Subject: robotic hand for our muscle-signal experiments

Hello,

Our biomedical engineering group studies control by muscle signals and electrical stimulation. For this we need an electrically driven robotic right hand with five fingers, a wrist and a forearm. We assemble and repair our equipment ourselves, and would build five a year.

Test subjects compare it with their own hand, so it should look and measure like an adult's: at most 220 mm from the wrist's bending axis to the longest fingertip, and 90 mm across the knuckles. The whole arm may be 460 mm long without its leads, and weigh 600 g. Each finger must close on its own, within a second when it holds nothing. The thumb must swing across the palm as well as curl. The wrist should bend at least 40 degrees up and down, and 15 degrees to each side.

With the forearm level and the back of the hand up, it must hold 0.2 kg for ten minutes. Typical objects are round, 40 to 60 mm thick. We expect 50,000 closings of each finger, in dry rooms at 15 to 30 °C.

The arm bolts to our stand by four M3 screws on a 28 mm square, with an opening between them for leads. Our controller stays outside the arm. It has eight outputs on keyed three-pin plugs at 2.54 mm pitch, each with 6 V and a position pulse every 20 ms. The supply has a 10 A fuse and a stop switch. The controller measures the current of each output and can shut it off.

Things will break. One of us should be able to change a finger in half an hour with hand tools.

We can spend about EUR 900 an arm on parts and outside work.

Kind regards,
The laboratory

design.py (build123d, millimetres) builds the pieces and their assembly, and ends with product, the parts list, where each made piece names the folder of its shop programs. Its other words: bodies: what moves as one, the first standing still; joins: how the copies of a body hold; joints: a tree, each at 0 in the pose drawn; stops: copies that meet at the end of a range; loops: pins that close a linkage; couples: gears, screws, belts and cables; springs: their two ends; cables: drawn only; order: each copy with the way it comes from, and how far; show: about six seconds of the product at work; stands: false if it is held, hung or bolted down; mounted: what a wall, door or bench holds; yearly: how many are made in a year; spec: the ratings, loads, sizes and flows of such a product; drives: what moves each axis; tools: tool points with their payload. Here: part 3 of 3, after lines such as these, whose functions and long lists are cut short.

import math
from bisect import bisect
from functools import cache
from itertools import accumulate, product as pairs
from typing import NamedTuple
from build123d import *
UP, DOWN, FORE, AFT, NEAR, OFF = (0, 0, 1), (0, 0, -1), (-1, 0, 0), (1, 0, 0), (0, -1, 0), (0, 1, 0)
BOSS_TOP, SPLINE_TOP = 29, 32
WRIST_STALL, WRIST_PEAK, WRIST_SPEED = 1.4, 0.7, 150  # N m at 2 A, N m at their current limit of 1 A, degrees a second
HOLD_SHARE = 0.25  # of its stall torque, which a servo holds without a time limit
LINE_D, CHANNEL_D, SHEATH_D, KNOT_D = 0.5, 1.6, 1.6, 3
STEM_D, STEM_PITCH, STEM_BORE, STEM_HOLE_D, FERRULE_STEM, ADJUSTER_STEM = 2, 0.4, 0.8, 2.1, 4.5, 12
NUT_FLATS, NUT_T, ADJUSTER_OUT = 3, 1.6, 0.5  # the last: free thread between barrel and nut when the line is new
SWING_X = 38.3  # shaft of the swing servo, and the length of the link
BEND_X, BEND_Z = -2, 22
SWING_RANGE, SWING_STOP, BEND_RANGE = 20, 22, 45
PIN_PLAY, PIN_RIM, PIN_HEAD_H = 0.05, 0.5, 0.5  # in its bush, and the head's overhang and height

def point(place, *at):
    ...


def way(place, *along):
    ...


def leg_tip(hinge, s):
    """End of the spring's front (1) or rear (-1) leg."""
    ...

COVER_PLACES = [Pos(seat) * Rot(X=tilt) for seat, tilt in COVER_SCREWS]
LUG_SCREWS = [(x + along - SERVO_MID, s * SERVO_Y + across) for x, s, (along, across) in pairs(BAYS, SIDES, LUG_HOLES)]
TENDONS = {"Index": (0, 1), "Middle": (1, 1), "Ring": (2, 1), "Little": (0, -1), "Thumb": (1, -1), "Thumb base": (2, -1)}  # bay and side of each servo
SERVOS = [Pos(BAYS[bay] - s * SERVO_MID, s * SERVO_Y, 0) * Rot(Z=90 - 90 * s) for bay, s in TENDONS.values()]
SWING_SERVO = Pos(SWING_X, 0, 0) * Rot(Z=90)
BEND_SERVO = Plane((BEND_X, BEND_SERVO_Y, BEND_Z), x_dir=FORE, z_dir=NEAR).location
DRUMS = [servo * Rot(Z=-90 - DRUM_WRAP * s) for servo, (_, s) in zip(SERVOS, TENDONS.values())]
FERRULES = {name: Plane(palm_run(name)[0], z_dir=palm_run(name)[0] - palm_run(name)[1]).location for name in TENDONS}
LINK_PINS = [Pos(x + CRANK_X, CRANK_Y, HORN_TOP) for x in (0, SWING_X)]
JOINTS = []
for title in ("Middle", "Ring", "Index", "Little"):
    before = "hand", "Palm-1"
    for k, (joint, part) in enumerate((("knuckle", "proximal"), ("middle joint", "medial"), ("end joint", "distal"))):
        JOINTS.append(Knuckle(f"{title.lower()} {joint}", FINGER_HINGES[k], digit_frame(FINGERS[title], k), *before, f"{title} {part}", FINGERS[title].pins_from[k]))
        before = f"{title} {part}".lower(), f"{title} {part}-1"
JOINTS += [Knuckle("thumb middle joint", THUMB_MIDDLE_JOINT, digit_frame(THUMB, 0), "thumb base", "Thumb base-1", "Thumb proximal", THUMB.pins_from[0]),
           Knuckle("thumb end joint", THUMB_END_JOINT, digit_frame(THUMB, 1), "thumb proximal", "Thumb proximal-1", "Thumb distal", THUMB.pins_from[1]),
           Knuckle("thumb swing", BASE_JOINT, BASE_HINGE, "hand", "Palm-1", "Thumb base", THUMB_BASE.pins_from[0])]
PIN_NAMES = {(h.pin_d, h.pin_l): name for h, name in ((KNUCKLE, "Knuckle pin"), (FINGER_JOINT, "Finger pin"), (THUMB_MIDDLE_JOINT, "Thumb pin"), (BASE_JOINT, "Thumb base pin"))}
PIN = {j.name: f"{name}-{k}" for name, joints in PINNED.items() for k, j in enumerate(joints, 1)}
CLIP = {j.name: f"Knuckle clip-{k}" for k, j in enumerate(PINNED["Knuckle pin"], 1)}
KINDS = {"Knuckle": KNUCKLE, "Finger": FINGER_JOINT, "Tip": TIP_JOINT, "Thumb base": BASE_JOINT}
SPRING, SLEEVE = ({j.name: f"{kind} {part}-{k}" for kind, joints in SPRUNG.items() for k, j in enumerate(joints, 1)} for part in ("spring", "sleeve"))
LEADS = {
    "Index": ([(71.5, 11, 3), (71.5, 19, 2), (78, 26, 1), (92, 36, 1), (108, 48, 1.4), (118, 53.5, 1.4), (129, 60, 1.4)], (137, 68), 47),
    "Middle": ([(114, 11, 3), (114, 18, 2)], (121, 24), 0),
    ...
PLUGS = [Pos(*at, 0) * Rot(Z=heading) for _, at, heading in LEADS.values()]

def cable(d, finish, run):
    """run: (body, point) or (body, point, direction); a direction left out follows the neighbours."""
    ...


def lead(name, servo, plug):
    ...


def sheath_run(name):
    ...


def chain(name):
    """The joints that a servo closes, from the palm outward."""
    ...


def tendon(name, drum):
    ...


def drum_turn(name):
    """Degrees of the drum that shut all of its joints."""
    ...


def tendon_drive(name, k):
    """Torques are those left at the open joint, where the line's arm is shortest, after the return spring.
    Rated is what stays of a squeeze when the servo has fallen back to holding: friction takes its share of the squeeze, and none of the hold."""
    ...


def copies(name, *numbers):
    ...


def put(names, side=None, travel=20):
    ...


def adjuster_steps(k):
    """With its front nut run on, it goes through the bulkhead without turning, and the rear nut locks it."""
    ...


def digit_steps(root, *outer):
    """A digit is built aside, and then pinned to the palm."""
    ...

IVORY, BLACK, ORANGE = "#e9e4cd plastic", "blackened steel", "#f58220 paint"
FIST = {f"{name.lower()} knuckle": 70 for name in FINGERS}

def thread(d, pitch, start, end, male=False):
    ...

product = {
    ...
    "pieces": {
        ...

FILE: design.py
        "Sheath ferrule": {"bought": f"crimp end for {SHEATH_D} coil sheath, hollow stem M2 x {FERRULE_STEM}", "finish": BLACK, "material": "stainless steel 303", "grams": 0.22,
                           "threads": [thread(STEM_D, -STEM_PITCH, (0, 0, 0), (0, 0, -FERRULE_STEM), True)]},
        "Adjuster nut": {"bought": f"small-pattern hexagon nut M2, {NUT_FLATS} across flats", "finish": BLACK, "material": "stainless steel 303", "grams": 0.06,
                         "threads": [thread(STEM_D, STEM_PITCH, (0, 0, 0), (0, 0, NUT_T))]},
        "Lug screw": {"bought": "ISO4762 M2x6"},
        "Cheek screw": {"bought": "ISO4762 M2.5x6", "finish": BLACK},
        "Housing screw": {"bought": "ISO4762 M3x6", "finish": BLACK},
        "Cover screw": {"bought": "ISO4762 M3x6", "finish": BLACK},
        "Horn screw": {"bought": "ISO7380 M2.5x6", "finish": BLACK},
        **{name: {"bought": f"headed hinge pin for plastics {d} x {length}, barbed knurl under the head", "finish": "stainless steel", "material": "stainless steel 303",
                  "grams": round(0.0062 * (d * d * length + (d + 2 * PIN_RIM) ** 2 * PIN_HEAD_H), 2)} for (d, length), name in PIN_NAMES.items() if name != "Knuckle pin"},
        **{f"{kind} sleeve": {"bought": f"plain bush {h.pin_d} x {h.spring.sleeve_d}, cut to {2 * h.lug}", "finish": "white plastic", "material": "acetal (POM)",
                              "grams": round(0.0022 * (h.spring.sleeve_d ** 2 - h.pin_d ** 2) * h.lug, 2)} for kind, h in KINDS.items()},
    },
    "bodies": {
        "forearm": ["Frame-1"],
        **{f"{name} drum".lower(): [f"Servo output-{k}", f"Drum-{k}", f"Hub screw-{k}", f"Anchor bead-{k}"] for k, name in enumerate(TENDONS, 1)},
        "swing horn": ["Wrist servo output-1", "Swing horn-1", "Hub screw-7", "Link pin-2"],
        "link": ["Wrist link-1"],
        "carrier": ["Wrist carrier-1", "Wrist servo case-2", "Link pin-1", *copies("Wrist servo screw", 5, 6, 7, 8), *copies("Pivot screw", 1, 2, 3), *copies("Insert", 1, 2, 3, 4)],
        "hand": ["Palm-1", "Cover-1", "Wrist servo output-2", "Bend horn-1", "Hub screw-8", "Bush-3", *copies("Horn screw", 1, 2), *copies("Cover screw", 1, 2, 3, 4),
                 *copies("Insert", 5, 6, 7, 8), *copies("Sheath ferrule", *range(1, 7)), *(part[j.name] for part, j in pairs((SPRING, SLEEVE), JOINTS) if j.on == "hand")],
        **{j.piece.lower(): [f"{j.piece}-1", *(part[j.name] for part in (PIN, CLIP) if j.name in part),
                             *(part[n.name] for part, n in pairs((SPRING, SLEEVE), JOINTS) if n.on == j.piece.lower())] for j in JOINTS},
    },
    # Pivot screws and link pins are tightened on their shoulders and locked with a threadlocker that spares ABS; it has no join here
    "joins": [
        *([PIN[j.name], f"{j.piece}-1", "press"] for j in JOINTS if j.name not in CLIP),
        *([clip_copy, PIN[name], "snap"] for name, clip_copy in CLIP.items()),
        *([f"Anchor bead-{k}", f"Drum-{k}", "glue"] for k in range(1, 7)),  # the line pulls it onto its seat; the glue only keeps it there when the line is slack
        *([SLEEVE[j.name], j.on_copy, "press"] for j in JOINTS),
        *([f"Insert-{k}", "Wrist carrier-1" if k < 5 else "Palm-1", "press"] for k in range(1, 9)),
        *([f"Bush-{k}", "Wrist housing-1" if k < 3 else "Palm-1", "press"] for k in (1, 2, 3)),
    ],
    "joints": [
        {"name": "wrist swing", "type": "hinge", "on": "forearm", "moves": "carrier", "at": [0, 0, BEND_Z], "axis": UP, "range": [-SWING_RANGE, SWING_RANGE]},
        {"name": "swing horn", "type": "hinge", "on": "forearm", "moves": "swing horn", "at": [SWING_X, 0, BOSS_TOP], "axis": UP},
        {"name": "link", "type": "hinge", "on": "swing horn", "moves": "link", "at": LINK_PINS[1].position, "axis": UP},
        {"name": "wrist bend", "type": "hinge", "on": "carrier", "moves": "hand", "at": [BEND_X, 0, BEND_Z], "axis": OFF, "range": [-BEND_RANGE, BEND_RANGE]},
        *({"name": j.name, "type": "hinge", "on": j.on, "moves": j.piece.lower(), "at": j.place.position, "axis": way(j.place, *OFF), "range": [0, j.hinge.travel]}
          for j in JOINTS[-1:] + JOINTS[:-1]),
        *({"name": f"{name} drum".lower(), "type": "hinge", "on": "forearm", "moves": f"{name} drum".lower(), "at": point(servo, 0, 0, BOSS_TOP), "axis": (0, 0, -s)}
          for (name, (_, s)), servo in zip(TENDONS.items(), SERVOS)),
    ],
    "stops": [{"joint": j.name, "at": 0, "between": [f"{j.piece}-1", j.on_copy]} for j in JOINTS],
    "loops": [{"between": ["link", "carrier"], "at": LINK_PINS[0].position, "axis": UP}],
    "couples": [
        *({"follows": f"{name} drum".lower(), "drive": chain(name)[0].name, "ratio": round(drum_turn(name) / chain(name)[0].hinge.travel, 2), "cable": True} for name in TENDONS),
        *({"follows": j.name, "drive": chain(name)[0].name, "ratio": j.hinge.travel / chain(name)[0].hinge.travel, "cable": True} for name in TENDONS for j in chain(name)[1:]),
    ],
    "springs": [{"copy": SPRING[j.name], "from": [j.on, point(j.place, *leg_tip(j.hinge, -1))], "to": [j.piece.lower(), point(j.place, *leg_tip(j.hinge, 1))]} for j in JOINTS],
    "drives": [
        *({"joint": joint, "by": [f"Wrist servo case-{k}", f"Wrist servo output-{k}"], "rated": HOLD_SHARE * WRIST_STALL, "peak": WRIST_PEAK, "speed": WRIST_SPEED, "brake": False}
          for k, joint in enumerate(("wrist swing", "wrist bend"), 1)),
        *(tendon_drive(name, k) for k, name in enumerate(TENDONS, 1)),
    ],
    # The payload lies in the wrapped fingers, 96 from the bend axis. Held level, hand and payload take 0.33 N m of a wrist servo: 0.47 A in its motor, 0.66 W, 19 K on its case.
    "tools": [{"on": "Palm-1", "at": [-98, 0, -5], "payload_kg": 0.2}],
    # One rail: 6 V, 10 A from a controller outside, with a fuse and a latching stop switch that cuts all eight servos
    # The controller measures each plug's mean current. A servo chops its motor's current, so at standstill the plug carries that current's square over the stall current.
    # A digit squeezes at 0.25 A (motor 0.5 A) for 2 s at most, and then holds at 0.063 A (motor 0.25 A, 0.38 W, 13 K). A wrist servo limits
    # its motor to 1 A. The controller backs a servo off when its plug's mean over 30 s passes 0.12 A (0.72 W, 25 K; wrist: 0.15 A, 0.9 W, 25 K), and an
    # electronic fuse latches its plug off if the current has not fallen 2 s later. The wrist servos also cut back by themselves at 65 C
    # Each servo holds its own driver board and potentiometer, and has its own lead of three 26 AWG cores (white pulse, red 6 V, black
    # ground) to a keyed 3 A plug: Plug-1 to 6 index, middle, ring, little, thumb and thumb base, 1 A at stall; Plug-7 wrist swing
    # and Plug-8 wrist bend, 2 A at stall. The arm has no brake, fan or other sensor.
    "cables": [
        *(core for name, servo, plug in zip(LEADS, (*SERVOS, SWING_SERVO, BEND_SERVO), PLUGS) for core in lead(name, servo, plug)),
        # Braided lines, which carry no current. Each is threaded before the cover goes on, and ends in a stopper knot behind a brass bead, in its
        # digit and on its drum; the knots and the digits' beads are left out
        *(tendon(name, place) for name, place in zip(TENDONS, DRUMS)),
        # Black-coated steel coil sheaths 0.8 x 1.6 with a PTFE lining, which keep the wrist from pulling the lines, crimped into an adjuster and a ferrule
        *(cable(SHEATH_D, "black plastic", sheath_run(name)) for name in TENDONS),
    ],

    "order": [
        put("Frame-1"),
        put("End bracket-1", AFT), put(copies("Bracket screw", 1, 2), AFT),
        *(put([f"Servo case-{k}", f"Servo output-{k}"], UP, 25) for k in range(1, 7)),
        put(copies("Lug screw", *range(1, len(LUG_SCREWS) + 1)), UP, 25),
        put(["Front bulkhead-1", *copies("Bulkhead", 1, 2)], UP, 25), put(copies("Bulkhead screw", *range(1, 7)), DOWN, 25), put("Thrust block-1", UP),
        put(copies("Side cheek", 1, 2), OFF), put(copies("Cheek screw", 1, 2, 3, 4), OFF),
        put(copies("Side cheek", 3, 4), NEAR), put(copies("Cheek screw", 5, 6, 7, 8), NEAR),
        {"group": "housing", "steps": [
            put("Wrist housing-1"),
            {"put": ["Bush-1"], "path": [[0, 0, -6], [-20, 0, 0]]}, {"put": ["Bush-2"], "path": [[0, 0, 6], [-20, 0, 0]]},
            put(["Wrist servo case-1", "Wrist servo output-1"], UP, 40), put(copies("Wrist servo screw", 1, 2, 3, 4), UP, 25)]},
        put("@housing", FORE, 30),
        put(copies("Housing screw", 1, 2), OFF), put(copies("Housing screw", 3, 4), NEAR),
        {"group": "carrier", "steps": [
            put("Wrist carrier-1"),
            put(copies("Insert", 1, 4), UP), put("Insert-2", DOWN), put("Insert-3", OFF),
            put(["Wrist servo case-2", "Wrist servo output-2"], NEAR, 30), put(copies("Wrist servo screw", 5, 6, 7, 8), NEAR, 25),
            put("Bend horn-1", NEAR), put("Hub screw-8", NEAR)]},
        put("@carrier", FORE, 30), put("Pivot screw-1", UP), put("Pivot screw-2", DOWN),
        put("Swing horn-1", UP), put("Hub screw-7", UP), put("Wrist link-1", UP), put(copies("Link pin", 1, 2), UP),
        {"group": "hand", "steps": [
            put("Palm-1"),
            *(put(f"Insert-{k}", way(place, *UP)) for k, place in enumerate(COVER_PLACES, 5)),
            *(put(f"Sheath ferrule-{k}", way(place, *UP), 8) for k, place in enumerate(FERRULES.values(), 1)),
            {"put": ["Bush-3"], "path": [[0, -6, 0], [20, 0, 0]]},
            *(step for name in ("Middle", "Ring", "Index", "Little") for step in digit_steps(*chain(name))),
            *digit_steps(*chain("Thumb base"), *chain("Thumb"))]},
        put("@hand", FORE, 45), put("Pivot screw-3", OFF), put(copies("Horn screw", 1, 2), NEAR),
        *(step for k in range(1, 7) for step in adjuster_steps(k)),
        *(put(copies(name, *range(1, 7)), UP) for name in ("Drum guard", "Drum", "Anchor bead", "Hub screw")),
        put("Cover-1", UP),
        *(put(f"Cover screw-{k}", way(place, *UP)) for k, place in enumerate(COVER_PLACES, 1)),
        put(copies("Plug", *range(1, 9)), DOWN),
    ],
    "show": [
        {"move": {"wrist bend": 42}, "seconds": 1},
        {"move": {**FIST, "thumb swing": 25, "thumb middle joint": 20}, "seconds": 1.2},
        {"move": {"wrist swing": 18}, "seconds": 0.7},
        {"move": {"wrist swing": -18}, "seconds": 1},
        {"move": {"wrist swing": 0, "index knuckle": 0, "middle knuckle": 0, "thumb swing": 40, "thumb middle joint": 40}, "seconds": 1},
        {"move": {"ring knuckle": 0, "little knuckle": 0, "thumb swing": 0, "thumb middle joint": 0}, "seconds": 0.8},
        {"move": {"wrist bend": 0}, "seconds": 0.8},
    ],
    # In use it is bolted to a stand by the end bracket.
    "stands": False,
    "mounted": ["End bracket-1"],
    "spec": {"grams": 450, "volts": 6},
}
